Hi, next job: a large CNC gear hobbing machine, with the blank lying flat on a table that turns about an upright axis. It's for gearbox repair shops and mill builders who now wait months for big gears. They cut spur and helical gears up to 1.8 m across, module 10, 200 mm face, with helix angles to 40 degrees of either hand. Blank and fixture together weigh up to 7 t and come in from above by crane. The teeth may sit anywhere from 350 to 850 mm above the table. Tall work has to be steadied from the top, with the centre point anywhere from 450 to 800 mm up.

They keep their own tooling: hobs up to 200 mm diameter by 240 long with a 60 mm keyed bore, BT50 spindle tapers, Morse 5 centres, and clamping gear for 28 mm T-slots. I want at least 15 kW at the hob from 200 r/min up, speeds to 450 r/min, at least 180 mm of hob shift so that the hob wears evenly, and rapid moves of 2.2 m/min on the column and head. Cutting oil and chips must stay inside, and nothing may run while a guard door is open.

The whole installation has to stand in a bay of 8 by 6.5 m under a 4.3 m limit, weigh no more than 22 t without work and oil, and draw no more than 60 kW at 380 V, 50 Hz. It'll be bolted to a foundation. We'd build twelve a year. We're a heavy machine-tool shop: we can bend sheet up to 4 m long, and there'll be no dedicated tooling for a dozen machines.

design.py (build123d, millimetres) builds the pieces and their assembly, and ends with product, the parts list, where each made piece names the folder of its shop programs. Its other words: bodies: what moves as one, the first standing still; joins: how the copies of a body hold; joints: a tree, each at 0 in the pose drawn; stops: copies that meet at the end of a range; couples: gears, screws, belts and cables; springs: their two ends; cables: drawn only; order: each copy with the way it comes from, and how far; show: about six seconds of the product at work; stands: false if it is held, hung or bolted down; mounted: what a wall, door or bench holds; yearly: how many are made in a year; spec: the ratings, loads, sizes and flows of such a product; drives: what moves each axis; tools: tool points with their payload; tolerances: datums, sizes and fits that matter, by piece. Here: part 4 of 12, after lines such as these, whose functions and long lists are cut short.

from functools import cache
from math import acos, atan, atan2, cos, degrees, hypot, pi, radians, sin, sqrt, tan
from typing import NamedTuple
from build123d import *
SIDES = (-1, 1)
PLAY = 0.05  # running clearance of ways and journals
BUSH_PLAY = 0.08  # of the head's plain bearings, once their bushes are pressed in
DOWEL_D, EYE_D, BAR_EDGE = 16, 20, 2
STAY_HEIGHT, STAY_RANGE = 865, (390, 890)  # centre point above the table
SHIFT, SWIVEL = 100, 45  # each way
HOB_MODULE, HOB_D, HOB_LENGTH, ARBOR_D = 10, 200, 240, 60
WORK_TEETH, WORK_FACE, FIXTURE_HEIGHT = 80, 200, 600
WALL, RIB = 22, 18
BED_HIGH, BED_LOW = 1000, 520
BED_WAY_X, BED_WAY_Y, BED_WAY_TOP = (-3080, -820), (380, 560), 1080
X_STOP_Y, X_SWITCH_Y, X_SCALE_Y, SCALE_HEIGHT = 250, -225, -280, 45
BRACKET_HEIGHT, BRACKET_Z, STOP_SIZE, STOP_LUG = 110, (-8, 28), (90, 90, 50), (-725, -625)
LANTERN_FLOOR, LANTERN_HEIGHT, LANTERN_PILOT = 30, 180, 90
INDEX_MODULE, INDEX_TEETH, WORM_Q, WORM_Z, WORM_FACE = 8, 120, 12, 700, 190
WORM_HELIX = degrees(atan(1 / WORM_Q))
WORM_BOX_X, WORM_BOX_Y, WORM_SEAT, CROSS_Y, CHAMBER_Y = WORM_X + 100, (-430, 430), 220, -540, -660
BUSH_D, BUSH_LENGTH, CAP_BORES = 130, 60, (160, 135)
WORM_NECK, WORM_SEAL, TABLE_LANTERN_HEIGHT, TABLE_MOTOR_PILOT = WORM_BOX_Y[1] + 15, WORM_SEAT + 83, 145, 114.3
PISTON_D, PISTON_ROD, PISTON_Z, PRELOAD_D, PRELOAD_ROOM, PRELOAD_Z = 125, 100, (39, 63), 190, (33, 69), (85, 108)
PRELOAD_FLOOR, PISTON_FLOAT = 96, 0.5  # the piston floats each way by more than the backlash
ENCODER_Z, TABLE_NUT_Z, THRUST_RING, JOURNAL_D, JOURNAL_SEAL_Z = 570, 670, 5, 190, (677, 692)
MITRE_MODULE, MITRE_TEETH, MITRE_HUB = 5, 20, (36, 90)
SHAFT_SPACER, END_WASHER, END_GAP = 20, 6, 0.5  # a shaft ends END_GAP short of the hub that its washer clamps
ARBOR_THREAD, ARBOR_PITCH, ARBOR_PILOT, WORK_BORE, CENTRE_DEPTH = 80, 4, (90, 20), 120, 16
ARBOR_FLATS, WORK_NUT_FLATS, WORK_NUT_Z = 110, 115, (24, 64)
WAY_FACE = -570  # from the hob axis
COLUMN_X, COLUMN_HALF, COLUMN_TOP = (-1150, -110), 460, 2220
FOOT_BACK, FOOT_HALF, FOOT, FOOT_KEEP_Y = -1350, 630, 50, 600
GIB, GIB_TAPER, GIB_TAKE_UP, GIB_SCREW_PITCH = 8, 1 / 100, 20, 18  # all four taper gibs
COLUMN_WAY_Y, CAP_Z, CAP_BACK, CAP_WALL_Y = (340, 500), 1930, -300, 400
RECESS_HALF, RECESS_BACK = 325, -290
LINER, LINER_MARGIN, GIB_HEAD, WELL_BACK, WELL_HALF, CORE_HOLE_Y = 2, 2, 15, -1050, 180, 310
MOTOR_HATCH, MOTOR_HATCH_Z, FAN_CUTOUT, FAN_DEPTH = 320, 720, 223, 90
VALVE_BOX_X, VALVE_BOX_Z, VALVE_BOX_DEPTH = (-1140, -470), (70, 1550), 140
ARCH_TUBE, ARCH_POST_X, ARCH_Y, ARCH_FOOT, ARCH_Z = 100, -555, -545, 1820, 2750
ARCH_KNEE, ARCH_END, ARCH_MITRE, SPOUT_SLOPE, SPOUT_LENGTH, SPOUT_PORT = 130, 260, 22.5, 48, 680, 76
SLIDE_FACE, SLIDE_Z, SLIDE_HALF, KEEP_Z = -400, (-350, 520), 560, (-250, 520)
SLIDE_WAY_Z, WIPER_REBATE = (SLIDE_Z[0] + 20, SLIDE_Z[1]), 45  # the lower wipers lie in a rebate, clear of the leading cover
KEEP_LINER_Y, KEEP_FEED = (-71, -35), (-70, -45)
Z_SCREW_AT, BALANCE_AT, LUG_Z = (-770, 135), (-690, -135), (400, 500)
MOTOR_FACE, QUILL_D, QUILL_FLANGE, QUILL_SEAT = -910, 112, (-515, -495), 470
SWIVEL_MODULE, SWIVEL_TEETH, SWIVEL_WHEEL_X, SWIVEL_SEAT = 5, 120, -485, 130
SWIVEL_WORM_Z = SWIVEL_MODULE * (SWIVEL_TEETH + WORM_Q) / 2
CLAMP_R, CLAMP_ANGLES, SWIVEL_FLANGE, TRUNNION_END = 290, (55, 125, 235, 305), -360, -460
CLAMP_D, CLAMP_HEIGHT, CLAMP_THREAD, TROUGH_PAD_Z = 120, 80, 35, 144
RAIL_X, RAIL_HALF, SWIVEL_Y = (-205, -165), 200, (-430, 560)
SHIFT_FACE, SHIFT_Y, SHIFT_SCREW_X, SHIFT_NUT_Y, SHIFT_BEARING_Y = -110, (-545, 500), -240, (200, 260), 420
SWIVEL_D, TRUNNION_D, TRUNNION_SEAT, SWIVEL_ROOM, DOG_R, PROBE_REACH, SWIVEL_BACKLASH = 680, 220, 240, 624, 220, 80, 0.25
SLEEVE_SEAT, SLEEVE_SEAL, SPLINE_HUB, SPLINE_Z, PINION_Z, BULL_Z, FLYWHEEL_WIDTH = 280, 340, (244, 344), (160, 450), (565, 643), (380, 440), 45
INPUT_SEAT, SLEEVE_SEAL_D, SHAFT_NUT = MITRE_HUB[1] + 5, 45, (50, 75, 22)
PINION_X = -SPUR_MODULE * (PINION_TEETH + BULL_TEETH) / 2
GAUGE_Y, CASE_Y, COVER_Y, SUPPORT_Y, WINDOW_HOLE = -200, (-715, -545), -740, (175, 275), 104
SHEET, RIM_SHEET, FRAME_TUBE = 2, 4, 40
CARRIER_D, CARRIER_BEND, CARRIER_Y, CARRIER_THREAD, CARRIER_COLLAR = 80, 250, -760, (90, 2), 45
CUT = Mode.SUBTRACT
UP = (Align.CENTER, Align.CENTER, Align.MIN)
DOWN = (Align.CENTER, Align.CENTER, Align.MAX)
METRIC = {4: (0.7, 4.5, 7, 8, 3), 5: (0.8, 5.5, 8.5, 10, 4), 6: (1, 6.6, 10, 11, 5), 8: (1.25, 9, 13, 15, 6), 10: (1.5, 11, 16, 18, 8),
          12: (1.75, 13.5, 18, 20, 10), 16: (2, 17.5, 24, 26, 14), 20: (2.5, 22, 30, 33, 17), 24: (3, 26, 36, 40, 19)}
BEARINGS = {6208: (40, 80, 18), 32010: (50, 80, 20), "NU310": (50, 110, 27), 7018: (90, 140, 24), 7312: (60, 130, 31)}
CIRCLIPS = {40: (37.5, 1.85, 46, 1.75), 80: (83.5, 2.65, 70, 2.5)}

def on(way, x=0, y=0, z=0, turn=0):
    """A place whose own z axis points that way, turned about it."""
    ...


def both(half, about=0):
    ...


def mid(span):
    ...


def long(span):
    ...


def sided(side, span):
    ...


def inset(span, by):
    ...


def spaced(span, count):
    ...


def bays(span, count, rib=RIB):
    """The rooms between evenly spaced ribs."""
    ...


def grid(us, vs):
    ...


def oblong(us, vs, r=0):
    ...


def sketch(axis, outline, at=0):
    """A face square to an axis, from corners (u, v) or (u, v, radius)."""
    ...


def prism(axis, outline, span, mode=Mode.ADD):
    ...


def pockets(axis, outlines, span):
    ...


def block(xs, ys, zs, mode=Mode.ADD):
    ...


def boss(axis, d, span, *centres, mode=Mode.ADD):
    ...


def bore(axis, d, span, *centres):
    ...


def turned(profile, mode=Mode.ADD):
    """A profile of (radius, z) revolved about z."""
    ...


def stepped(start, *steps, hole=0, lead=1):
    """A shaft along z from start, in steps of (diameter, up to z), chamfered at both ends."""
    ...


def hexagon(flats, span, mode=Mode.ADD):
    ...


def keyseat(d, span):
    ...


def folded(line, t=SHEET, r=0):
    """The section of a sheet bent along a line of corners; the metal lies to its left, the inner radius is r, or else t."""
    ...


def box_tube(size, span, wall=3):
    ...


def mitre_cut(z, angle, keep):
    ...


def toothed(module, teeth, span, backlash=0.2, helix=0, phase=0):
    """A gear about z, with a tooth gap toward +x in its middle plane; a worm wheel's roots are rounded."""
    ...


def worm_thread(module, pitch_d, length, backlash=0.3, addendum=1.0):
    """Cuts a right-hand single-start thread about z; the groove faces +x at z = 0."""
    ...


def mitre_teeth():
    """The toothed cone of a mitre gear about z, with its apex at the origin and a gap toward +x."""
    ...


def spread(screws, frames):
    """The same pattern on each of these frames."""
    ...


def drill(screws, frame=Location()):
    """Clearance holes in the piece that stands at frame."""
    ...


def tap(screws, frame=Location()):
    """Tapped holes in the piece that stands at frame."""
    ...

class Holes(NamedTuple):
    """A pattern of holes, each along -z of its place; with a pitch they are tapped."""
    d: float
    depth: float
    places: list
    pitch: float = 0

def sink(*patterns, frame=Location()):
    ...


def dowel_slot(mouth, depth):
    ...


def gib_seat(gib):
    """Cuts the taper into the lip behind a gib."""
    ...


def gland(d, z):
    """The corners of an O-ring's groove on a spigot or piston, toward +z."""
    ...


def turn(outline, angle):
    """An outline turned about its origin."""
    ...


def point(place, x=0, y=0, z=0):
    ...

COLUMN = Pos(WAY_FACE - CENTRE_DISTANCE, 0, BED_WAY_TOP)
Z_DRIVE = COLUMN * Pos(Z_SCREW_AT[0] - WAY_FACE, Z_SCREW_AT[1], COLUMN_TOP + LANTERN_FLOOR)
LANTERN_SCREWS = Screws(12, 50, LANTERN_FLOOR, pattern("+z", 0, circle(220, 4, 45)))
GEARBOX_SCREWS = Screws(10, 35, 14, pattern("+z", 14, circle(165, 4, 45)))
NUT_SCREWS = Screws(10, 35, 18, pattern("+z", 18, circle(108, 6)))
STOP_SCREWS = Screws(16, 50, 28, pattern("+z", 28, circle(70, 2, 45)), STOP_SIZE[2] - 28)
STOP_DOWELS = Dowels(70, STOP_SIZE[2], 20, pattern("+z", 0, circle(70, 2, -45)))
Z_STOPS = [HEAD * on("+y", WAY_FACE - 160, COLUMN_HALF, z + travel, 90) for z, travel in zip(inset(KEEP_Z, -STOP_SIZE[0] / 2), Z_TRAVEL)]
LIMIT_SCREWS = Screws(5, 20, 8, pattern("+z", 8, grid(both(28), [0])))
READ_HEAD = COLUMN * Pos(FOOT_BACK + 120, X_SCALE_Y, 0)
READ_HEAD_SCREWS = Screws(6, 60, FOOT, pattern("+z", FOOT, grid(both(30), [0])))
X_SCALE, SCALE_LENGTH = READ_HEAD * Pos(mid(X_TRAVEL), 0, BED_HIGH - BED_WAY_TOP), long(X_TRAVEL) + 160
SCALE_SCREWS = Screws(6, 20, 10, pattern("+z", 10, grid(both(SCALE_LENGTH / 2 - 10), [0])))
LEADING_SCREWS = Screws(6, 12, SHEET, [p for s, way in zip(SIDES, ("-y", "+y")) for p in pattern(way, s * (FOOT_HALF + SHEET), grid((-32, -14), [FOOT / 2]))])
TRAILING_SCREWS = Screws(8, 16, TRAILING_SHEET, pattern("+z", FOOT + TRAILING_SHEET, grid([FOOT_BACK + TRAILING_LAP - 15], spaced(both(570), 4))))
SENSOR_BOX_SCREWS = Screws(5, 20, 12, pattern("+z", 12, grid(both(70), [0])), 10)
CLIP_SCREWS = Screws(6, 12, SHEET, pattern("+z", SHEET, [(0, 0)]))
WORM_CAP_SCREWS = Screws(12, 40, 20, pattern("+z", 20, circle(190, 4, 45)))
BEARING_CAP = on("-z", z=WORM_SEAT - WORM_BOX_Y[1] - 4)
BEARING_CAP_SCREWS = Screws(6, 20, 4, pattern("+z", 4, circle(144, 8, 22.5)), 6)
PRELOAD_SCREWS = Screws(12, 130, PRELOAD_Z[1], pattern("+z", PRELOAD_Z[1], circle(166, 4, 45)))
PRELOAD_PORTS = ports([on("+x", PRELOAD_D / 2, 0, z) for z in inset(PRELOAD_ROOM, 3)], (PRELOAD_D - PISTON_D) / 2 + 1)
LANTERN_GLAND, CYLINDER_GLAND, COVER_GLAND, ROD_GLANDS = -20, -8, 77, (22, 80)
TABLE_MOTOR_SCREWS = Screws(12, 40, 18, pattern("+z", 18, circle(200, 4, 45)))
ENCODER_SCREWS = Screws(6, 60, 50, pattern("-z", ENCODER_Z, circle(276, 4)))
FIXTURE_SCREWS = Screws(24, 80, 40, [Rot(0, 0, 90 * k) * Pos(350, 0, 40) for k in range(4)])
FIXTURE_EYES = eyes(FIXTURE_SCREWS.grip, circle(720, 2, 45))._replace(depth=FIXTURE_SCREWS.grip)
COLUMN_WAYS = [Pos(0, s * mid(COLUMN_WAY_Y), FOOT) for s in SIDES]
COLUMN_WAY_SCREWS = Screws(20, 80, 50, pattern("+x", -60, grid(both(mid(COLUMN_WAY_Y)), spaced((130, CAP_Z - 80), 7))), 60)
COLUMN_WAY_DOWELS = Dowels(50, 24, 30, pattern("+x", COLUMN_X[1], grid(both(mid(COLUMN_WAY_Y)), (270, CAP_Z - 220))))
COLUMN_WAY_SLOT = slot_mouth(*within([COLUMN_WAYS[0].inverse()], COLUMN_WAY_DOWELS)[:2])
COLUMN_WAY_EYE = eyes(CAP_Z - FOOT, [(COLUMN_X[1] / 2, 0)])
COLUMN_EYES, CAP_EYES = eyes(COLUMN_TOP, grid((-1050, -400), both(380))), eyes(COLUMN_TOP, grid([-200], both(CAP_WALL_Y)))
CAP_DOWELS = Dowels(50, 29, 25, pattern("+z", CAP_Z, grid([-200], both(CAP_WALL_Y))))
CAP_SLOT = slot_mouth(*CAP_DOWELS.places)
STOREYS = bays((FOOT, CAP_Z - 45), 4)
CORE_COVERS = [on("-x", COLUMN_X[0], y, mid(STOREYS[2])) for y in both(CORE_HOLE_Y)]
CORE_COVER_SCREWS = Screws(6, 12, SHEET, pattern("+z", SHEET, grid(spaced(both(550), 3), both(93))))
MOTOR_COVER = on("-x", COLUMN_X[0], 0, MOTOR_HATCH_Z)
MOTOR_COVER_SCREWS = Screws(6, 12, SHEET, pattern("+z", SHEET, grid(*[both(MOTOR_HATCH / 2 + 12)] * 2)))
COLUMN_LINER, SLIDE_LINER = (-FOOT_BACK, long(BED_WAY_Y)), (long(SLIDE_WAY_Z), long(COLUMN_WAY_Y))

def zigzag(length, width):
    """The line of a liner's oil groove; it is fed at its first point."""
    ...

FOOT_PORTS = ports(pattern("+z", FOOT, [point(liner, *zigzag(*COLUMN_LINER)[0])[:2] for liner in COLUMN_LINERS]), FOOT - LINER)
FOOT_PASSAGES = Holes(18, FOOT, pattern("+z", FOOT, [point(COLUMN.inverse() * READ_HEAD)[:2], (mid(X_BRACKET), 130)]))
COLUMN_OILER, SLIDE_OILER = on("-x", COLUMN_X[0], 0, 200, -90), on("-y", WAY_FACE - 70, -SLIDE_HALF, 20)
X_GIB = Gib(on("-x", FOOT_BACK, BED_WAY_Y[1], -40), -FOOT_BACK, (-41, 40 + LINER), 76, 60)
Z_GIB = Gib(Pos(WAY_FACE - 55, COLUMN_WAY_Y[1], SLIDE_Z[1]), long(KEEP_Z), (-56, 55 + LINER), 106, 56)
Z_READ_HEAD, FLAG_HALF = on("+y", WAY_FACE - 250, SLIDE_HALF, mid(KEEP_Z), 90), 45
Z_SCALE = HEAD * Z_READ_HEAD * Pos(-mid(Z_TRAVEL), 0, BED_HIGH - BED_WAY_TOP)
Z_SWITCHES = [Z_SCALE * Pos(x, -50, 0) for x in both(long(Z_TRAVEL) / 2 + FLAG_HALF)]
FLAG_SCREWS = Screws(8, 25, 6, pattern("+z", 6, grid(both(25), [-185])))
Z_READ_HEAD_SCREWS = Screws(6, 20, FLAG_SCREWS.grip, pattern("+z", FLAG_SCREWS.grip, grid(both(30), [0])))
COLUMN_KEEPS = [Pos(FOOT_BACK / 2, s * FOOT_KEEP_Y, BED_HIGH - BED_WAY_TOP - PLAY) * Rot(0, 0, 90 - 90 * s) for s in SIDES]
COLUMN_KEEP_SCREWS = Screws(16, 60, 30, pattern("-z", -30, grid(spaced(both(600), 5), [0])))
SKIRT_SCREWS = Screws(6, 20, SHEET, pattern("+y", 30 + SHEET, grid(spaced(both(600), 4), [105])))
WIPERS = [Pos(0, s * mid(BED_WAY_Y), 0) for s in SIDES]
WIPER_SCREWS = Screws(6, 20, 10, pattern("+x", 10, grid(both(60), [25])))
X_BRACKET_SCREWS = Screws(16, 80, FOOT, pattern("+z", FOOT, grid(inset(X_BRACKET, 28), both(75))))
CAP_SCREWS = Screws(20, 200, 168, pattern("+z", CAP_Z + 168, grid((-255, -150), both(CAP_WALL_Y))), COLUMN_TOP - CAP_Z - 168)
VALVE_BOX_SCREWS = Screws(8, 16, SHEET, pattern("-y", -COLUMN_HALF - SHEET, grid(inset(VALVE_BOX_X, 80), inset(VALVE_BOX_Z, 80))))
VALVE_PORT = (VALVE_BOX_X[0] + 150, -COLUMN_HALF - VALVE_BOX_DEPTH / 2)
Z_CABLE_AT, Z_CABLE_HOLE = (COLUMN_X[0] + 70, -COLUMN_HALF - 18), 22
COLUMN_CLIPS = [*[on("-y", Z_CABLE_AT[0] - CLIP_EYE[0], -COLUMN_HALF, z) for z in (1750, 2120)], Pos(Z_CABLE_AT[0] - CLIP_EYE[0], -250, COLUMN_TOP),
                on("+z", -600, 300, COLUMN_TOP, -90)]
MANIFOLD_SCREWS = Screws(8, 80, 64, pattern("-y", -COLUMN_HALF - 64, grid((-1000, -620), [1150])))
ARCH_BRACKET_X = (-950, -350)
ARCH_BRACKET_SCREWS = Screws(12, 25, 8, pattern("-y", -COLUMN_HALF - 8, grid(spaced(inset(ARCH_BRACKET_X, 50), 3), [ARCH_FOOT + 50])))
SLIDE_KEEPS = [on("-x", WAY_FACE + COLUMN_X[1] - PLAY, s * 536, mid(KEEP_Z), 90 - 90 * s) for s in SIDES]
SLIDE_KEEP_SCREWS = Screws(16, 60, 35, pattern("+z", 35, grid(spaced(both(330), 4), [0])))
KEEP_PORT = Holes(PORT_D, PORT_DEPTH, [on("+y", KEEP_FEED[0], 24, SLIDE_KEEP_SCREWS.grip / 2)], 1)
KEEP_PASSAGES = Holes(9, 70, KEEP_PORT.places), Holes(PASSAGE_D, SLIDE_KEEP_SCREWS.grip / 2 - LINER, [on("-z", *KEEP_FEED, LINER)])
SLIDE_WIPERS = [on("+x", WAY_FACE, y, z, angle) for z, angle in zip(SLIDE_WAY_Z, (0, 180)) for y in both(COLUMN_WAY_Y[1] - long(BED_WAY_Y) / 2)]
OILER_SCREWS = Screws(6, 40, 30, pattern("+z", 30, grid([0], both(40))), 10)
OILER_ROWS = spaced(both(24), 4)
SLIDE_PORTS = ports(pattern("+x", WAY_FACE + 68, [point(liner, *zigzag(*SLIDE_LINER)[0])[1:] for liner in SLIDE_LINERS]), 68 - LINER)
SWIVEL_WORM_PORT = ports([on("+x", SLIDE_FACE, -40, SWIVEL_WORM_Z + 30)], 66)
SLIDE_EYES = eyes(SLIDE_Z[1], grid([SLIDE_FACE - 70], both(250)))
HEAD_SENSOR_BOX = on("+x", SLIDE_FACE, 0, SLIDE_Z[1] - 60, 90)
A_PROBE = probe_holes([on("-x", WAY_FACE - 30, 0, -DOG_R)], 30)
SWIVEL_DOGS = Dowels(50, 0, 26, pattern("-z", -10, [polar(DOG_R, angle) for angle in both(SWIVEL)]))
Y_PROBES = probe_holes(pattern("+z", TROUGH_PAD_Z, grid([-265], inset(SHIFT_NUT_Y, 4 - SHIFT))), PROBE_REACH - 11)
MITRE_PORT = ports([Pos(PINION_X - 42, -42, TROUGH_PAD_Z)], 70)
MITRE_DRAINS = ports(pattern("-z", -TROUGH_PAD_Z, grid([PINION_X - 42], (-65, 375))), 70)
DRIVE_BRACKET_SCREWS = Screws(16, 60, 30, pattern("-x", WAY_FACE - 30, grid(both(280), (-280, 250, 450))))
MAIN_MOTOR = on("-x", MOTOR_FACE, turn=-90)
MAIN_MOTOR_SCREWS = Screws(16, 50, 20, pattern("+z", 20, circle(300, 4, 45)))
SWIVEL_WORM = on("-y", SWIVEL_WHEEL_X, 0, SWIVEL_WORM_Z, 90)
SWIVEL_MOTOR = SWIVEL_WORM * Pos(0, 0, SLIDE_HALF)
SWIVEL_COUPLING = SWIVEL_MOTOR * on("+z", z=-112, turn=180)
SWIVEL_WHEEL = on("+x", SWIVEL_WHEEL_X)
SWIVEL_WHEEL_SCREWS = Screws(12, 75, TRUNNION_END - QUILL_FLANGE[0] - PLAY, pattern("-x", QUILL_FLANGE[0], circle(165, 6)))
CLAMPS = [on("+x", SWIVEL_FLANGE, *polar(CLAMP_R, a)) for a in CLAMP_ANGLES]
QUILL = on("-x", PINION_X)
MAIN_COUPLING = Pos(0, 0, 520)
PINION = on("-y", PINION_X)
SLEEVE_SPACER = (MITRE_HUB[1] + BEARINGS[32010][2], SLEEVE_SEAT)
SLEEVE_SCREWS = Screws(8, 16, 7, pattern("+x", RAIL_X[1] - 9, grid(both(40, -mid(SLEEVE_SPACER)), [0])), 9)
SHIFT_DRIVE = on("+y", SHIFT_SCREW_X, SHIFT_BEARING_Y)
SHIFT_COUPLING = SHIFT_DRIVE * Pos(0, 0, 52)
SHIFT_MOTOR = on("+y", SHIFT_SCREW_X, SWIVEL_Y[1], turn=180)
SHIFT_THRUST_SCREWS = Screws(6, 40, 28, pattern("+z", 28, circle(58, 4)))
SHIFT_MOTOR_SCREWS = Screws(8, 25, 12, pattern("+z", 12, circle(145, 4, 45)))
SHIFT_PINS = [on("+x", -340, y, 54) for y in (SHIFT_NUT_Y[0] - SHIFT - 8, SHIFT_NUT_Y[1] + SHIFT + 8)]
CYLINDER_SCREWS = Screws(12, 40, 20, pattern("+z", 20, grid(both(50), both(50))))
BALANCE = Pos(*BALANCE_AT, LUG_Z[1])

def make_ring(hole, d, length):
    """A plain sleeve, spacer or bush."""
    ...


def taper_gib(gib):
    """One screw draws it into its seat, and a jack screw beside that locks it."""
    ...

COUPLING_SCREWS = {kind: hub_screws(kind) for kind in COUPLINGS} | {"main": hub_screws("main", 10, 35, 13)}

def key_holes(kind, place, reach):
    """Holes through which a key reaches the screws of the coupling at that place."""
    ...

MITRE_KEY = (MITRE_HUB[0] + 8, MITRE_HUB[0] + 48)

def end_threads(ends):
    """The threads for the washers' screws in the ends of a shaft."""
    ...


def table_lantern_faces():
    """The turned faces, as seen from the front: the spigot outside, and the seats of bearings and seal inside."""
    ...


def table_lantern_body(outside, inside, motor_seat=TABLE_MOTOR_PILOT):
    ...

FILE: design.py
def make_table_lantern():
    """A cartridge for the index worm's bearing pair (housing seat 7312) and its seal; servo 180 input."""
    with BuildPart() as p:
        table_lantern_body(*table_lantern_faces())
        drill(WORM_CAP_SCREWS)
        tap(BEARING_CAP_SCREWS, BEARING_CAP.inverse())
        tap(TABLE_MOTOR_SCREWS, Pos(0, 0, -TABLE_LANTERN_HEIGHT))
    return p.part


def bearing_cap_blank():
    stepped(-4, (129.8, 0), (159, 10), hole=112, lead=0.5)


def make_bearing_cap():
    with BuildPart() as p:
        bearing_cap_blank()
        drill(BEARING_CAP_SCREWS)
    return p.part


def preload_cylinder_blank():
    spigot, r, rod, room, top = (CAP_BORES[1] - PLAY) / 2, PRELOAD_D / 2, PISTON_ROD / 2, PISTON_D / 2, PRELOAD_Z[0]
    turned([(rod, -16), (spigot - 1, -16), (spigot, -14), *gland(CAP_BORES[1], CYLINDER_GLAND), (spigot, 0), (r - 1, 0), (r, 1), (r, top - 1), (r - 1, top),
            (room + 1, top), (room, top - 3), (room, PRELOAD_ROOM[0]), (rod + 1, PRELOAD_ROOM[0]), (rod, PRELOAD_ROOM[0] - 3)])


def make_preload_cylinder():
    """Double acting: 5 bar on either side of the piston's collar set 2.2 kN against the wheel."""
    with BuildPart() as p:
        preload_cylinder_blank()
        drill(PRELOAD_SCREWS)
        sink(*PRELOAD_PORTS)
    return p.part


def preload_cover_blank():
    spigot, r, rod, front, (seat, top) = (PISTON_D - PLAY) / 2, PRELOAD_D / 2, PISTON_ROD / 2, PRELOAD_ROOM[1], PRELOAD_Z
    turned([(0, PRELOAD_FLOOR), (rod, PRELOAD_FLOOR), (rod, front + 3), (rod + 1, front), (spigot - 1, front), (spigot, front + 2), *gland(PISTON_D, COVER_GLAND),
            (spigot, seat), (r - 1, seat), (r, seat + 1), (r, top - 1), (r - 1, top), (0, top)])


def make_preload_cover():
    with BuildPart() as p:
        preload_cover_blank()
        drill(PRELOAD_SCREWS)
    return p.part


def make_preload_piston():
    """Carries the damping worm's tail in a housing seat 6208; its bore vents the cover to the sump."""
    rod, collar, (front, back) = (PISTON_ROD - PLAY) / 2, (PISTON_D - PLAY) / 2, (5, 90)
    seat, (groove, width, *_) = WORM_NECK - WORM_BOX_Y[1], CIRCLIPS[80]
    clip, stops, rim = seat + BEARINGS[6208][2], inset(PRELOAD_ROOM, PISTON_FLOAT), PISTON_ROD / 2 + 5
    with BuildPart() as p:
        turned([(35, front), (rod - 1, front), (rod, front + 3), *gland(PISTON_ROD, ROD_GLANDS[0]), (rod, stops[0]), (rim, stops[0]), (rim, PISTON_Z[0]),
                (collar, PISTON_Z[0]),
                *gland(PISTON_D, mid(PISTON_Z)), (collar, PISTON_Z[1]), (rim, PISTON_Z[1]), (rim, stops[1]), (rod, stops[1]), *gland(PISTON_ROD, ROD_GLANDS[1]),
                (rod, back - 3), (rod - 1, back),
                (41, back), (40, back - 3), (40, clip + width), (groove / 2, clip + width), (groove / 2, clip), (40, clip), (40, seat), (35, seat)])
    return p.part

def make_encoder_stator():
    with BuildPart() as p:
        stepped(0, (300, 50), hole=200.2)
        drill(ENCODER_SCREWS, Pos(0, 0, ENCODER_Z))
    return p.part


FIXTURE_THREAD = (FIXTURE_HEIGHT - 90, FIXTURE_HEIGHT - ARBOR_PILOT[1] - 2)
FIXTURE_OUTSIDE = [(390, 0), (390, 40), (300, 40, 15), (280, FIXTURE_HEIGHT - 40, 15), (320, FIXTURE_HEIGHT - 25), (320, FIXTURE_HEIGHT)]
FIXTURE_BORE = [(ARBOR_PILOT[0] / 2, FIXTURE_HEIGHT), (ARBOR_PILOT[0] / 2, FIXTURE_THREAD[1]), (ARBOR_THREAD / 2, FIXTURE_THREAD[1]),
                (ARBOR_THREAD / 2, FIXTURE_THREAD[0])]
FIXTURE_ROOM = [(80, FIXTURE_THREAD[0]), (95, FIXTURE_HEIGHT - 30, 15), (255, FIXTURE_HEIGHT - 30, 15), (270, 0)]


def make_fixture():
    with BuildPart() as p:
        turned(FIXTURE_OUTSIDE + FIXTURE_BORE + FIXTURE_ROOM)
        drill(FIXTURE_SCREWS)
        sink(FIXTURE_EYES)
    return p.part


@cache
def make_t_nut():
    with BuildPart() as p:
        prism("x", [(-13.8, -10), (-13.8, -28), (-22, -28), (-22, -46), (22, -46), (22, -28), (13.8, -28), (13.8, -10)], both(22))
        bore("z", 24, (-46, -10))
    return p.part


ARBOR_TOP = STAY_HEIGHT - FIXTURE_HEIGHT + CENTRE_DEPTH
ARBOR_THREADS = [(-85, -ARBOR_PILOT[1] - 10), (WORK_FACE + 5, WORK_FACE + 72)]
ARBOR_FLATS_Z = both(18, WORK_FACE / 2)


def work_arbor_blank():
    (foot, neck), (collar, top), relief = *ARBOR_THREADS, ARBOR_THREAD - 6
    stepped(foot, (ARBOR_THREAD, neck), (relief, -ARBOR_PILOT[1]), (ARBOR_PILOT[0] - 0.03, 0), (WORK_BORE - PLAY, collar - 10), (relief, collar), (ARBOR_THREAD, top),
            (70, ARBOR_TOP), lead=3)
    turned([(ARBOR_THREAD / 2 - 3, top), (ARBOR_THREAD / 2, top - 3), (ARBOR_THREAD / 2, top)], CUT)


def make_work_arbor():
    with BuildPart() as p:
        work_arbor_blank()
        for s, end in zip(SIDES, (ARBOR_THREADS[0][0], ARBOR_TOP)):
            turned([(0, end - s * CENTRE_DEPTH), (CENTRE_DEPTH * tan(radians(30)), end), (0, end)], CUT)
        for s in SIDES:
            block(sided(s, (ARBOR_FLATS / 2, ARBOR_FLATS)), both(ARBOR_FLATS), ARBOR_FLATS_Z, CUT)
    return p.part


def work_nut_blank():
    stepped(0, (220, WORK_NUT_Z[0]), (136, WORK_NUT_Z[1]), hole=ARBOR_THREAD, lead=3)
    with Locations((0, 0, WORK_NUT_Z[1])):
        Cone(ARBOR_THREAD / 2, ARBOR_THREAD / 2 + 1, 1, align=DOWN, mode=CUT)


def make_work_nut():
    with BuildPart() as p:
        work_nut_blank()
        with Locations((0, 0, WORK_NUT_Z[0])), PolarLocations(WORK_NUT_FLATS / 2 + 10, 6):
            Box(20, WORK_NUT_FLATS, long(WORK_NUT_Z), align=UP, mode=CUT)
    return p.part


def make_work_gear():
    """The acceptance gear that the machine is cutting; it is the work, and no part of the machine."""
    with BuildPart() as p:
        toothed(HOB_MODULE, WORK_TEETH, (0, WORK_FACE), 0.8, phase=180 / WORK_TEETH)
        bore("z", 120, (0, WORK_FACE))
        for z, s in ((0, 1), (WORK_FACE, -1)):
            turned([(120, z), (135, z + s * 75), (285, z + s * 75), (300, z)], CUT)
    return p.part


# ---------------------------------------------------------------- column


FOOT_UNDER, FOOT_LIPS = BED_HIGH - BED_WAY_TOP - PLAY, (-BED_WAY_Y[1], BED_WAY_Y[1] + GIB)
FOOT_SEATS = [(s * (BED_WAY_Y[0] - 8), lip) for s, lip in zip(SIDES, FOOT_LIPS)]
SCALE_PAD = ((-275, -172), (COLUMN_HALF, Z_SCALE.position.Y), both(SCALE_LENGTH / 2 + 10, Z_SCALE.position.Z - BED_WAY_TOP))


def column_casting():
    back, front = COLUMN_X
    inner, recess, well = COLUMN_HALF - WALL, RECESS_BACK - WALL, WELL_HALF + RIB
    block((FOOT_BACK, 0), both(FOOT_HALF), (0, FOOT))
    for s, lip, seat in zip(SIDES, FOOT_LIPS, FOOT_SEATS):
        block((FOOT_BACK, 0), (lip, s * FOOT_HALF), (FOOT_UNDER, 0))
        block((FOOT_BACK, 0), seat, (0, LINER), CUT)
    prism("z", [(front, -COLUMN_HALF), (front, COLUMN_HALF), (back, COLUMN_HALF, 40), (back, -COLUMN_HALF, 40)], (FOOT, COLUMN_TOP))
    block((CAP_BACK, 0), both(COLUMN_HALF), (CAP_Z, COLUMN_TOP), CUT)
    block(*SCALE_PAD)
    block(STOP_LUG, both(STOP_SIZE[1] / 2, X_STOP_Y), (BED_HIGH + 10 - BED_WAY_TOP, 0))
    # Recess between the ways, and the well in which the main motor rides
    side = [(0, RECESS_HALF), (RECESS_BACK, RECESS_HALF, 30), (RECESS_BACK, WELL_HALF), (WELL_BACK, WELL_HALF, 30)]
    prism("z", side + [(c[0], -c[1], *c[2:]) for c in side[::-1]], (FOOT, CAP_Z), CUT)
    # Ribbed cheeks and back, with core holes
    cheek = [(front - 45, inner), (back + WALL, inner, 20), (back + WALL, RIB / 2), (WELL_BACK - RIB, RIB / 2), (WELL_BACK - RIB, well, 30), (recess, well),
             (recess, RECESS_HALF + WALL, 30), (front - 45, RECESS_HALF + WALL)]
    for zs in STOREYS:
        pockets("z", [[(c[0], s * c[1], *c[2:]) for c in cheek] for s in SIDES], zs)
    prism("z", oblong((back + WALL, CAP_BACK - WALL), both(inner), 20), (CAP_Z - 20, COLUMN_TOP - WALL), CUT)
    boss("z", 56, (COLUMN_TOP - 50, COLUMN_TOP), *[point(eye)[:2] for eye in COLUMN_EYES.places])
    pockets("y", [oblong((-860, -420), inset(zs, 70), 80) for zs in STOREYS], both(well + 2))
    bore("x", 160, (back, back + WALL), *grid(both(CORE_HOLE_Y), [mid(zs) for zs in STOREYS]))
    bore("y", 90, (inner, COLUMN_HALF), (-700, COLUMN_TOP - 150))
    # Hatch through which the main motor is unscrewed and drawn out
    block((back, WELL_BACK), both(MOTOR_HATCH / 2 + RIB), both(MOTOR_HATCH / 2 + RIB, MOTOR_HATCH_Z))
    prism("x", oblong(both(MOTOR_HATCH / 2), both(MOTOR_HATCH / 2, MOTOR_HATCH_Z), 30), (back, WELL_BACK + 30), CUT)


COLUMN_TAPS = [LEADING_SCREWS, TRAILING_SCREWS, COLUMN_WAY_SCREWS, CAP_SCREWS, X_GIB.screws, VALVE_BOX_SCREWS, MANIFOLD_SCREWS, ARCH_BRACKET_SCREWS,
               spread(CLIP_SCREWS, COLUMN_CLIPS),
               spread(COLUMN_KEEP_SCREWS, COLUMN_KEEPS), spread(SKIRT_SCREWS, COLUMN_KEEPS), spread(WIPER_SCREWS, WIPERS), spread(CORE_COVER_SCREWS, CORE_COVERS),
               spread(OILER_SCREWS, [COLUMN_OILER]), spread(MOTOR_COVER_SCREWS, [MOTOR_COVER]),
               *[spread(screws, [COLUMN.inverse() * at for at in places])
                 for screws, places in ((STOP_SCREWS, Z_STOPS), (LIMIT_SCREWS, Z_SWITCHES), (SCALE_SCREWS, [Z_SCALE]))]]
FOOT_SCREWS = [X_BRACKET_SCREWS, spread(READ_HEAD_SCREWS, [COLUMN.inverse() * READ_HEAD])]
Z_STOP_DOWELS = spread(STOP_DOWELS, [COLUMN.inverse() * at for at in Z_STOPS])


def make_column():
    with BuildPart() as p:
        column_casting()
        gib_seat(X_GIB)
        for screws in FOOT_SCREWS:
            drill(screws)
        for screws in COLUMN_TAPS:
            tap(screws)
        sink(FOOT_PASSAGES, *FOOT_PORTS, COLUMN_EYES, COLUMN_WAY_DOWELS.lower, CAP_DOWELS.lower, Z_STOP_DOWELS.lower)
    return p.part


@cache
def make_column_way():
    with BuildPart() as p:
        block((COLUMN_X[1], 0), both(long(COLUMN_WAY_Y) / 2), (0, CAP_Z - FOOT))
        chamfer(p.edges().filter_by(Axis.Z), BAR_EDGE)
        drill(COLUMN_WAY_SCREWS, COLUMN_WAYS[0])
        sink(COLUMN_WAY_DOWELS.blind, frame=COLUMN_WAYS[0])
        dowel_slot(COLUMN_WAY_SLOT, COLUMN_WAY_DOWELS.through)
        sink(COLUMN_WAY_EYE)
    return p.part


@cache
def make_column_keep_plate():
    with BuildPart() as p:
        block(both(FOOT_BACK / 2), (-80, 30), (-30, 0))
        drill(COLUMN_KEEP_SCREWS)
    return p.part


def make_column_gib():
    return taper_gib(X_GIB)


@cache
def liner(length, width):
    """Glued to a slide and scraped; the slot spreads the oil across the way."""
    line = zigzag(length, width)
    with BuildPart() as p:
        block(both(length / 2 - LINER_MARGIN), both(width / 2 - LINER_MARGIN), both(LINER / 2))
        prism("z", [(x, y - 4) for x, y in line] + [(x, y + 4) for x, y in line[::-1]], both(LINER / 2), CUT)
        bore("z", 12, both(LINER / 2), line[0], line[-1])
    return p.part


def make_column_liner():
    return liner(*COLUMN_LINER)


@cache
def make_core_cover():
    with BuildPart() as p:
        prism("z", oblong(both(570), both(105), 10), (0, SHEET))
        drill(CORE_COVER_SCREWS)
    return p.part


def make_motor_cover():
    """Closes the main motor's hatch and carries the well's fan."""
    with BuildPart() as p:
        prism("z", oblong(*[both(MOTOR_HATCH / 2 + 28)] * 2, 10), (0, SHEET))
        block(*[both(FAN_CUTOUT / 2)] * 2, (0, SHEET), CUT)
        drill(MOTOR_COVER_SCREWS)
    return p.part


@cache
def make_foot_skirt():
    """Keeps chips and oil off the sides of the bed ways."""
    with BuildPart() as p:
        prism("y", oblong(both(FOOT_BACK / 2 + 45), (-60, 130), 5), (30, 30 + SHEET))
        drill(SKIRT_SCREWS)
    return p.part


@cache
def make_way_wiper(way=BED_WAY_Y):
    with BuildPart() as p:
        prism("y", [(0, 0), (18, 0), (10, 12), (10, 40), (0, 40)], both(long(way) / 2))
        drill(WIPER_SCREWS)
    return p.part


CAP_ROOF = 40
CAP_HOLES = [Holes(d, CAP_ROOF, [Pos(x - WAY_FACE, y, COLUMN_TOP)]) for d, (x, y) in ((LANTERN_PILOT, Z_SCREW_AT), (31, BALANCE_AT))]


def column_cap_casting():
    prism("z", [(CAP_BACK, -COLUMN_WAY_Y[1]), (-10, -COLUMN_WAY_Y[1], 12), (-10, COLUMN_WAY_Y[1], 12), (CAP_BACK, COLUMN_WAY_Y[1])], (CAP_Z, COLUMN_TOP))
    rooms = [both(CAP_WALL_Y - 28), *[sided(s, (CAP_WALL_Y + 28, COLUMN_WAY_Y[1] - WALL)) for s in SIDES]]
    pockets("z", [oblong((CAP_BACK + WALL, -10 - WALL), ys, 20) for ys in rooms], (CAP_Z, COLUMN_TOP - CAP_ROOF))


def make_column_cap():
    with BuildPart() as p:
        column_cap_casting()
        drill(CAP_SCREWS)
        tap(spread(LANTERN_SCREWS, [Z_DRIVE]), COLUMN)
        sink(*CAP_HOLES, CAP_EYES, CAP_DOWELS.upper)
        dowel_slot(CAP_SLOT, CAP_DOWELS.through)
    return p.part


def make_valve_box():
    (x0, x1), back, front = VALVE_BOX_X, -COLUMN_HALF, -COLUMN_HALF - VALVE_BOX_DEPTH
    with BuildPart() as p:
        prism("z", folded([(x1 - 35, front), (x1, front), (x1, back), (x0, back), (x0, front), (x0 + 35, front)]), VALVE_BOX_Z)
        bore("x", 63, VALVE_BOX_X, (VALVE_PORT[1], VALVE_BOX_Z[0] + 200))
        drill(VALVE_BOX_SCREWS)
        drill(MANIFOLD_SCREWS)
    return p.part


@cache
def make_valve_box_end():
    with BuildPart() as p:
        prism("z", oblong(both(long(VALVE_BOX_X) / 2), both(VALVE_BOX_DEPTH / 2), 4), (0, SHEET))
        for d, (x, y) in ((CARRIER_THREAD[0] + 0.5, VALVE_PORT), (90, (ARCH_POST_X, ARCH_Y)), (Z_CABLE_HOLE, Z_CABLE_AT)):
            bore("z", d, (0, SHEET), (x - mid(VALVE_BOX_X), y - VALVE_PORT[1]))
    return p.part


def make_valve_manifold():
    with BuildPart() as p:
        block((-1020, -600), (-COLUMN_HALF - 64, -COLUMN_HALF - SHEET), (1090, 1210))
        for x in spaced((-930, -690), 4):
            block(both(23, x), (-COLUMN_HALF - 114, -COLUMN_HALF - 64), (1110, 1190))
            boss("z", 44, (1040, 1260), (x, -COLUMN_HALF - 90))
        drill(MANIFOLD_SCREWS)
    return p.part


def make_arch_bracket():
    y = -COLUMN_HALF
    with BuildPart() as p:
        prism("x", folded([(y - 170, ARCH_FOOT - 170), (y - 170, ARCH_FOOT - 8), (y, ARCH_FOOT - 8), (y, ARCH_FOOT + 80)], 8, 12), ARCH_BRACKET_X)
        bore("z", 80, (ARCH_FOOT - 8, ARCH_FOOT), (ARCH_POST_X, ARCH_Y))
        drill(ARCH_BRACKET_SCREWS)
    return p.part


def make_arch_post():
    length = ARCH_Z - ARCH_KNEE - ARCH_FOOT
    with BuildPart() as p:
        box_tube(ARCH_TUBE, (0, length + 50))
        mitre_cut(length, ARCH_MITRE, Keep.BOTTOM)
    return p.part


def make_arch_knee():
    length = ARCH_KNEE * sqrt(2)
    with BuildPart() as p:
        box_tube(ARCH_TUBE, (-50, length + 50))
        mitre_cut(0, -ARCH_MITRE, Keep.TOP)
        mitre_cut(length, ARCH_MITRE, Keep.BOTTOM)
    return p.part


def make_arch_beam():
    with BuildPart() as p:
        box_tube(ARCH_TUBE, (-50, ARCH_END - ARCH_POST_X - ARCH_KNEE))
        mitre_cut(0, -ARCH_MITRE, Keep.TOP)
    return p.part


def make_arch_spout():
    with BuildPart() as p:
        box_tube(ARCH_TUBE, (-70, SPOUT_LENGTH))
        bore("x", SPOUT_PORT, (-ARCH_TUBE, 0))
    return p.part


# ---------------------------------------------------------------- axial slide


SLIDE_BACK, SLIDE_LIPS = WAY_FACE + COLUMN_X[1] - PLAY, (-COLUMN_WAY_Y[1], COLUMN_WAY_Y[1] + GIB)
SLIDE_SEATS = [(s * (COLUMN_WAY_Y[0] - 8), lip) for s, lip in zip(SIDES, SLIDE_LIPS)]
# Pilot of the gearbox, housing seats 6208, and the room behind them
SWIVEL_WORM_SEATS = [Holes(d, depth, [SWIVEL_MOTOR]) for d, depth in ((130, 12), (80, SLIDE_HALF + SWIVEL_SEAT + 18), (66, SLIDE_HALF + SWIVEL_SEAT + 26))]
# Circular T-slot 22 as radius and x, with its entry
CLAMP_SLOT = [(CLAMP_R + w, SLIDE_FACE - d) for d, w in ((-1, -11), (22, -11), (22, -18.5), (38, -18.5), (38, 18.5), (22, 18.5), (22, 11), (-1, 11))]
SLOT_ENTRY = Holes(40, 38, [on("+x", SLIDE_FACE, CLAMP_R)])
TICK, TICK_LENGTH = oblong(both(0.5), both(0.6)), 15
SLIDE_TAPS = [DRIVE_BRACKET_SCREWS, Z_GIB.screws, spread(WIPER_SCREWS, SLIDE_WIPERS), spread(OILER_SCREWS, [SLIDE_OILER]), spread(GEARBOX_SCREWS, [SWIVEL_MOTOR]),
              spread(SLIDE_KEEP_SCREWS, SLIDE_KEEPS), spread(FLAG_SCREWS, [Z_READ_HEAD]), spread(SENSOR_BOX_SCREWS, [HEAD_SENSOR_BOX])]
SLIDE_HOLES = (SLOT_ENTRY, SLIDE_EYES, *SLIDE_PORTS, *SWIVEL_WORM_PORT)
SWIVEL_KEY_HOLES = key_holes("feed", SWIVEL_COUPLING, SLIDE_FACE - SWIVEL_WHEEL_X - 7)


def axial_slide_casting():
    side = [(WAY_FACE, -SLIDE_HALF), (WAY_FACE + 60, -SLIDE_HALF, 10), (WAY_FACE + 70, -390, 20), (SLIDE_FACE, -360)]
    prism("z", side + [(c[0], -c[1], *c[2:]) for c in side[::-1]], SLIDE_Z)
    prism("y", oblong((WAY_FACE, SLIDE_FACE), both(80, SWIVEL_WORM_Z)), (-SLIDE_HALF, 0))
    for s, lip, seat in zip(SIDES, SLIDE_LIPS, SLIDE_SEATS):
        block((SLIDE_BACK, WAY_FACE), (lip, s * SLIDE_HALF), KEEP_Z)
        block((WAY_FACE, WAY_FACE + LINER), seat, SLIDE_Z, CUT)
    with Locations(*SLIDE_PORTS[0].places):
        Cylinder(15, 20, align=DOWN)
    # Room of the swivel wheel, and cored pockets above the worm
    bore("x", SWIVEL_ROOM, (WAY_FACE, TRUNNION_END))
    pockets("x", [oblong(ys, (SWIVEL_WORM_Z + 40 + WALL, SLIDE_Z[1] - 30), 20) for ys in bays(both(220), 2)], (WAY_FACE, SLIDE_FACE - 30))


def make_axial_slide():
    with BuildPart() as p:
        axial_slide_casting()
        gib_seat(Z_GIB)
        block((WAY_FACE, WAY_FACE + WIPER_REBATE), both(SLIDE_HALF), (SLIDE_Z[0], SLIDE_WAY_Z[0]), CUT)
        bore("x", TRUNNION_SEAT, (TRUNNION_END, SLIDE_FACE))
        revolve(sketch("z", [corner[::-1] for corner in CLAMP_SLOT]), Axis.X, mode=CUT)
        # Index of the swivel scale
        prism("z", [(SLIDE_FACE + v, u) for u, v, _ in TICK], (SWIVEL_D / 2, SWIVEL_D / 2 + TICK_LENGTH), CUT)
        for screws in SLIDE_TAPS:
            tap(screws)
        sink(*SWIVEL_WORM_SEATS, SWIVEL_KEY_HOLES, *SLIDE_HOLES)
    return p.part


@cache
def make_slide_keep_plate():
    """The head's overhang pulls it onto the back of the way, so it has a liner and an oil feed of its own."""
    with BuildPart() as p:
        block(both(long(KEEP_Z) / 2), (KEEP_LINER_Y[0], 24), (0, SLIDE_KEEP_SCREWS.grip))
        block(both(long(KEEP_Z) / 2), KEEP_LINER_Y, (0, LINER), CUT)
        drill(SLIDE_KEEP_SCREWS)
        sink(KEEP_PORT, *KEEP_PASSAGES)
    return p.part


@cache
def make_keep_liner():
    """Glued into the keep plate and scraped; the slot spreads the oil along the way."""
    with BuildPart() as p:
        block(both(long(KEEP_Z) / 2 - LINER_MARGIN), inset(KEEP_LINER_Y, LINER_MARGIN), (0, LINER))
        prism("z", oblong(both(long(KEEP_Z) / 2 - 40), both(2, mid(KEEP_LINER_Y)), 1.5), (0, LINER), CUT)
        bore("z", 12, (0, LINER), (KEEP_FEED[0], KEEP_FEED[1] - 4))
    return p.part


def make_slide_gib():
    return taper_gib(Z_GIB)


def make_slide_liner():
    return liner(*SLIDE_LINER)


def make_scale_flag():
    """Carries the Z read head, and trips the two limit switches."""
    with BuildPart() as p:
        prism("z", oblong(both(FLAG_HALF), (-210, 22), 6), (0, FLAG_SCREWS.grip))
        bore("z", FOOT_PASSAGES.d, (0, FLAG_SCREWS.grip))
        drill(FLAG_SCREWS)
        drill(Z_READ_HEAD_SCREWS)
    return p.part


@cache
def make_oil_distributor():
    with BuildPart() as p:
        prism("z", oblong(both(30), both(55), 4), (0, OILER_SCREWS.wall))
        boss("x", 14, both(48), *grid(OILER_ROWS, [20]))
        drill(OILER_SCREWS)
    return p.part


BRACKET_BACK = WAY_FACE - DRIVE_BRACKET_SCREWS.grip
LUG_SEATS = [Holes(d, long(LUG_Z), [Pos(*at, LUG_Z[1])]) for d, at in ((90, Z_SCREW_AT), (96, BALANCE_AT))]
LUG_TAPS = [spread(NUT_SCREWS, LUG_SEATS[0].places), spread(CYLINDER_SCREWS, [BALANCE])]


def drive_bracket_casting():
    back = BRACKET_BACK
    prism("x", oblong(both(318), (-320, LUG_Z[1]), 20), (back, WAY_FACE))
    prism("z", [(back, -220), (back, 220), (-845, 220, 40), (-845, 50, 40), (-765, -220, 40)], LUG_Z)
    prism("y", [(back, 120), (back - 30, 120), (-800, LUG_Z[0]), (back, LUG_Z[0])], both(15))
    bore("x", 200, (back, WAY_FACE))


def make_drive_bracket():
    """Closes the slide's back; carries Z nut and counterbalance."""
    with BuildPart() as p:
        drive_bracket_casting()
        drill(DRIVE_BRACKET_SCREWS)
        for screws in LUG_TAPS:
            tap(screws)
        sink(*LUG_SEATS, *A_PROBE)
    return p.part


SWIVEL_WORM_FACE, WORM_SLEEVE = 120, (79, 3)
SLEEVE_AT = SWIVEL_WORM * Pos(0, 0, SWIVEL_SEAT + BEARINGS[6208][2])
# Radial windows, each where a key's way to a screw of the coupling crosses the sleeve
SLEEVE_WINDOWS = Holes(25, 12, [SLEEVE_AT.inverse() * SWIVEL_COUPLING * Rot(0, 0, 43) * on("+x", WORM_SLEEVE[0] / 2, 0, head.position.Z)
                                for head in COUPLING_SCREWS["feed"].places])


def swivel_worm_blank():
    half = SWIVEL_WORM_FACE / 2
    stepped(-SWIVEL_SEAT - 20, (40, -SWIVEL_SEAT), (46, -half), (SWIVEL_MODULE * (WORM_Q + 2), half), (46, SWIVEL_SEAT), (40, SLIDE_HALF - 70))


def make_swivel_worm():
    with BuildPart() as p:
        swivel_worm_blank()
        worm_thread(SWIVEL_MODULE, SWIVEL_MODULE * WORM_Q, SWIVEL_WORM_FACE, SWIVEL_BACKLASH)
    return p.part


def make_worm_sleeve():
    """Stands between the gearbox's spigot and the worm's outer bearing."""
    (d, wall), span = WORM_SLEEVE, (0, SLIDE_HALF - SWIVEL_SEAT - 30)
    with BuildPart() as p:
        boss("z", d, span)
        bore("z", d - 2 * wall, span)
        sink(SLEEVE_WINDOWS)
    return p.part


def make_trunnion_bush():
    """Bored over size by what the press fit closes it."""
    return make_ring(TRUNNION_D + 0.07, TRUNNION_SEAT + 0.08, SLIDE_FACE - TRUNNION_END - 1)


SWIVEL_WHEEL_FACE, SWIVEL_HUB = both(20), (290, TRUNNION_END - SWIVEL_WHEEL_X - PLAY)
SWIVEL_WHEEL_INSIDE = [(265, SWIVEL_WHEEL_FACE[0]), (260, -10), (QUILL_D / 2, -10), (QUILL_D / 2, SWIVEL_HUB[1])]


@cache
def make_swivel_wheel():
    """It only sets the unclamped head, and is hobbed without a throat."""
    with BuildPart() as p:
        toothed(SWIVEL_MODULE, SWIVEL_TEETH, SWIVEL_WHEEL_FACE, SWIVEL_BACKLASH, WORM_HELIX)
        boss("z", SWIVEL_HUB[0], (0, SWIVEL_HUB[1]))
        turned([(0, SWIVEL_WHEEL_FACE[0]), *SWIVEL_WHEEL_INSIDE, (0, SWIVEL_HUB[1])], CUT)
        drill(SWIVEL_WHEEL_SCREWS, SWIVEL_WHEEL)
        sink(SWIVEL_DOGS.lower)
    return p.part


@cache
def make_swivel_clamp():
    """Disc springs clamp with 40 kN; 70 bar on its piston of 100/25 release with 51 kN."""
    with BuildPart() as p:
        stepped(0, (96, 6), (CLAMP_D, CLAMP_HEIGHT - 10))
        hexagon(36, (CLAMP_HEIGHT - 10, CLAMP_HEIGHT))
        bore("z", 20, (0, CLAMP_HEIGHT))
    return p.part


@cache
def make_t_bolt():
    with BuildPart() as p:
        stepped(SLIDE_FACE - SWIVEL_FLANGE - 36, (35, SLIDE_FACE - SWIVEL_FLANGE - 22 - PLAY), (20, CLAMP_THREAD))
    return p.part


# ---------------------------------------------------------------- hob head


SWIVEL_ROOT, SHIFT_TROUGH = 150, oblong((-MITRE_HUB[1], SHIFT_BEARING_Y - 20), both(75), 15)
SWIVEL_SEATS = [
    Holes(QUILL_D, PINION_X - MITRE_HUB[1] - TRUNNION_END + PLAY, [on("-x", TRUNNION_END - PLAY)]),
    # Housing seat of two 32010 and their spacer
    Holes(80, -SWIVEL_Y[0] - MITRE_HUB[1], [PINION * Pos(0, 0, -SWIVEL_Y[0])]),
    # Servo 130 input, and the floor of the thrust bearing
    *[Holes(d, SWIVEL_Y[1] - y, [SHIFT_MOTOR]) for d, y in ((110, SHIFT_BEARING_Y), (46, SHIFT_BEARING_Y - 20))],
]
T_BOLT_HOLES = Holes(20.5, SWIVEL_FLANGE - SLIDE_FACE, CLAMPS)
SHIFT_PIN_HOLES = Holes(DOWEL_D, 32, [pin * Pos(0, 0, 30) for pin in SHIFT_PINS])
SHIFT_KEY_HOLES = key_holes("shift", SHIFT_COUPLING, 145)
SWIVEL_TAPS = [SWIVEL_WHEEL_SCREWS, spread(SHIFT_THRUST_SCREWS, [SHIFT_DRIVE]), spread(SHIFT_MOTOR_SCREWS, [SHIFT_MOTOR])]
SWIVEL_TICKS = [turn([(u, SWIVEL_D / 2 + v) for u, v, _ in TICK], angle) for angle in range(-SWIVEL, SWIVEL + 1, 5)]

def swivel_body_casting(stock=0):
    side = [(SWIVEL_FLANGE, -110), (RAIL_X[0], -SWIVEL_ROOT), (RAIL_X[0], -RAIL_HALF), (RAIL_X[1], -RAIL_HALF)]
    boss("x", SWIVEL_D + 2 * stock, (SLIDE_FACE, SWIVEL_FLANGE))
    boss("x", TRUNNION_D - BUSH_PLAY + 2 * stock, (TRUNNION_END - PLAY, SLIDE_FACE))
    prism("y", side + [(x, -z) for x, z in side[::-1]], SWIVEL_Y)
    with Locations(*Y_PROBES[0].places, *MITRE_PORT[0].places, *MITRE_DRAINS[0].places):
        Cylinder(13, 20, align=DOWN)
    # Trough of the mitre pair and the shift screw
    prism("x", SHIFT_TROUGH, (PINION_X - MITRE_HUB[1], RAIL_X[1]), CUT)


def make_swivel_body():
    with BuildPart() as p:
        swivel_body_casting()
        # A tick for every five degrees
        pockets("x", SWIVEL_TICKS, (SLIDE_FACE, SLIDE_FACE + TICK_LENGTH))
        sink(*SWIVEL_SEATS, T_BOLT_HOLES, SHIFT_PIN_HOLES, SHIFT_KEY_HOLES, *Y_PROBES, *MITRE_PORT, *MITRE_DRAINS)
        drill(SLEEVE_SCREWS)
        for screws in SWIVEL_TAPS:
            tap(screws)
    return p.part


MAIN_KEY_HOLES = key_holes("main", MAIN_COUPLING, 60)


def quill_profile():
    """Outside from the nose to the motor's flange; inside the motor's spigot, the coupling's room and two housing seats 32010."""
    (back, front, face), nose, r = (PINION_X - x for x in (*QUILL_FLANGE, MOTOR_FACE)), MITRE_HUB[1], (QUILL_D - PLAY) / 2
    width = BEARINGS[32010][2]
    return [(r - 1, nose), (r, nose + 3), (r, front), (97.5, front), (97.5, back), (70, back), (70, face - 48, 10), (168, face - 48), (168, face), (125, face),
            (125, face - 6), (52.5, face - 6),
            (52.5, QUILL_SEAT + width), (40, QUILL_SEAT + width), (40, QUILL_SEAT), (35, QUILL_SEAT), (35, INPUT_SEAT + width), (40, INPUT_SEAT + width), (40, nose)]


def make_motor_quill():
    """Carries input shaft and main motor in the trunnion, so that they swivel with the head."""
    with BuildPart() as p:
        turned(quill_profile())
        sink(MAIN_KEY_HOLES)
        drill(SWIVEL_WHEEL_SCREWS, QUILL)
        tap(spread(MAIN_MOTOR_SCREWS, [MAIN_MOTOR]), QUILL)
    return p.part


INPUT_ENDS = (MITRE_HUB[0] + END_GAP, 570)


def nut_thread(seat):
    """Thread M50 x 1.5 of the nut behind the tapered roller bearing on that seat."""
    face = seat + BEARINGS[32010][2]
    return SHAFT_NUT[0], 1.5, (face + 2, face + SHAFT_NUT[2] + 2)


def nut_seat(seat):
    """The steps of shaft seat 32010, the relief and that thread."""
    d, _, (start, end) = nut_thread(seat)
    return (d, start - 4), (d - 2.5, start), (d, end)


def input_shaft_blank():
    stepped(INPUT_ENDS[0], (40.02, MITRE_HUB[1]), (58, INPUT_SEAT), (50, INPUT_SEAT + BEARINGS[32010][2]), (48, QUILL_SEAT), *nut_seat(QUILL_SEAT), (40, INPUT_ENDS[1]))


def make_input_shaft():
    with BuildPart() as p:
        input_shaft_blank()
        keyseat(40, MITRE_KEY)
        sink(end_threads(INPUT_ENDS[:1]))
    return p.part


SLEEVE_THREADS = Holes(SLEEVE_SCREWS.d, 9, [PINION.inverse() * p * Pos(0, 0, 1 - SLEEVE_SCREWS.grip) for p in SLEEVE_SCREWS.places], METRIC[SLEEVE_SCREWS.d][0])


def sleeve_spacer_blank():
    stepped(SLEEVE_SPACER[0], (BEARINGS[32010][1] - PLAY, SLEEVE_SPACER[1]), hole=68)


def make_sleeve_spacer():
    """Screwed into the swivel body between the two outer rings, it takes the mitre's thrust."""
    with BuildPart() as p:
        sleeve_spacer_blank()
        sink(SLEEVE_THREADS)
    return p.part


# Involute splines, centred on their flanks; the shaft has a neck for the hob to run out
SPLINE, SPLINE_TIP, SPLINE_BORE, SPLINE_ROOM, SPLINE_NECK = (2, 15), 33.6, 26.5, 36, (24.8, 20)


def spline_mitre_hub():
    stepped(56, (58, MITRE_HUB[1]), *nut_seat(SLEEVE_SEAT), (SLEEVE_SEAL_D, SPLINE_HUB[1]))
    bore("z", SPLINE_ROOM, (0, SPLINE_HUB[0]))
    bore("z", SPLINE_BORE, SPLINE_HUB)


def make_spline_mitre():
    """The driven mitre gear; the spline shaft slides through its long hub as the hob shifts."""
    with BuildPart() as splines:
        toothed(*SPLINE, SPLINE_HUB, backlash=0)
    with BuildPart() as p:
        mitre_teeth()
        spline_mitre_hub()
        add(splines.part, mode=CUT)
    return p.part


PINION_KEY, PINION_HUB = (PINION_Z[0] + 15, PINION_Z[1] - 3), (52, 10)


def spline_shaft_blank():
    stepped(SPLINE_Z[0], (SPLINE_TIP, SPLINE_Z[1]), (SPLINE_NECK[0], SPLINE_Z[1] + SPLINE_NECK[1]), (40, -CASE_Y[1] - 15), (48, 2 - CASE_Y[1]),
            (40.02, BEARINGS[6208][2] - CASE_Y[0]))


def make_spline_shaft():
    with BuildPart() as gaps:
        boss("z", SPLINE_ROOM, SPLINE_Z)
        with BuildPart(mode=CUT):
            toothed(*SPLINE, SPLINE_Z, backlash=2 * PLAY)
    with BuildPart() as p:
        spline_shaft_blank()
        add(gaps.part, mode=CUT)
        keyseat(40, PINION_KEY)
    return p.part


def make_pinion_spacer():
    return make_ring(40.2, 52, -CASE_Y[0] - PINION_Z[1])
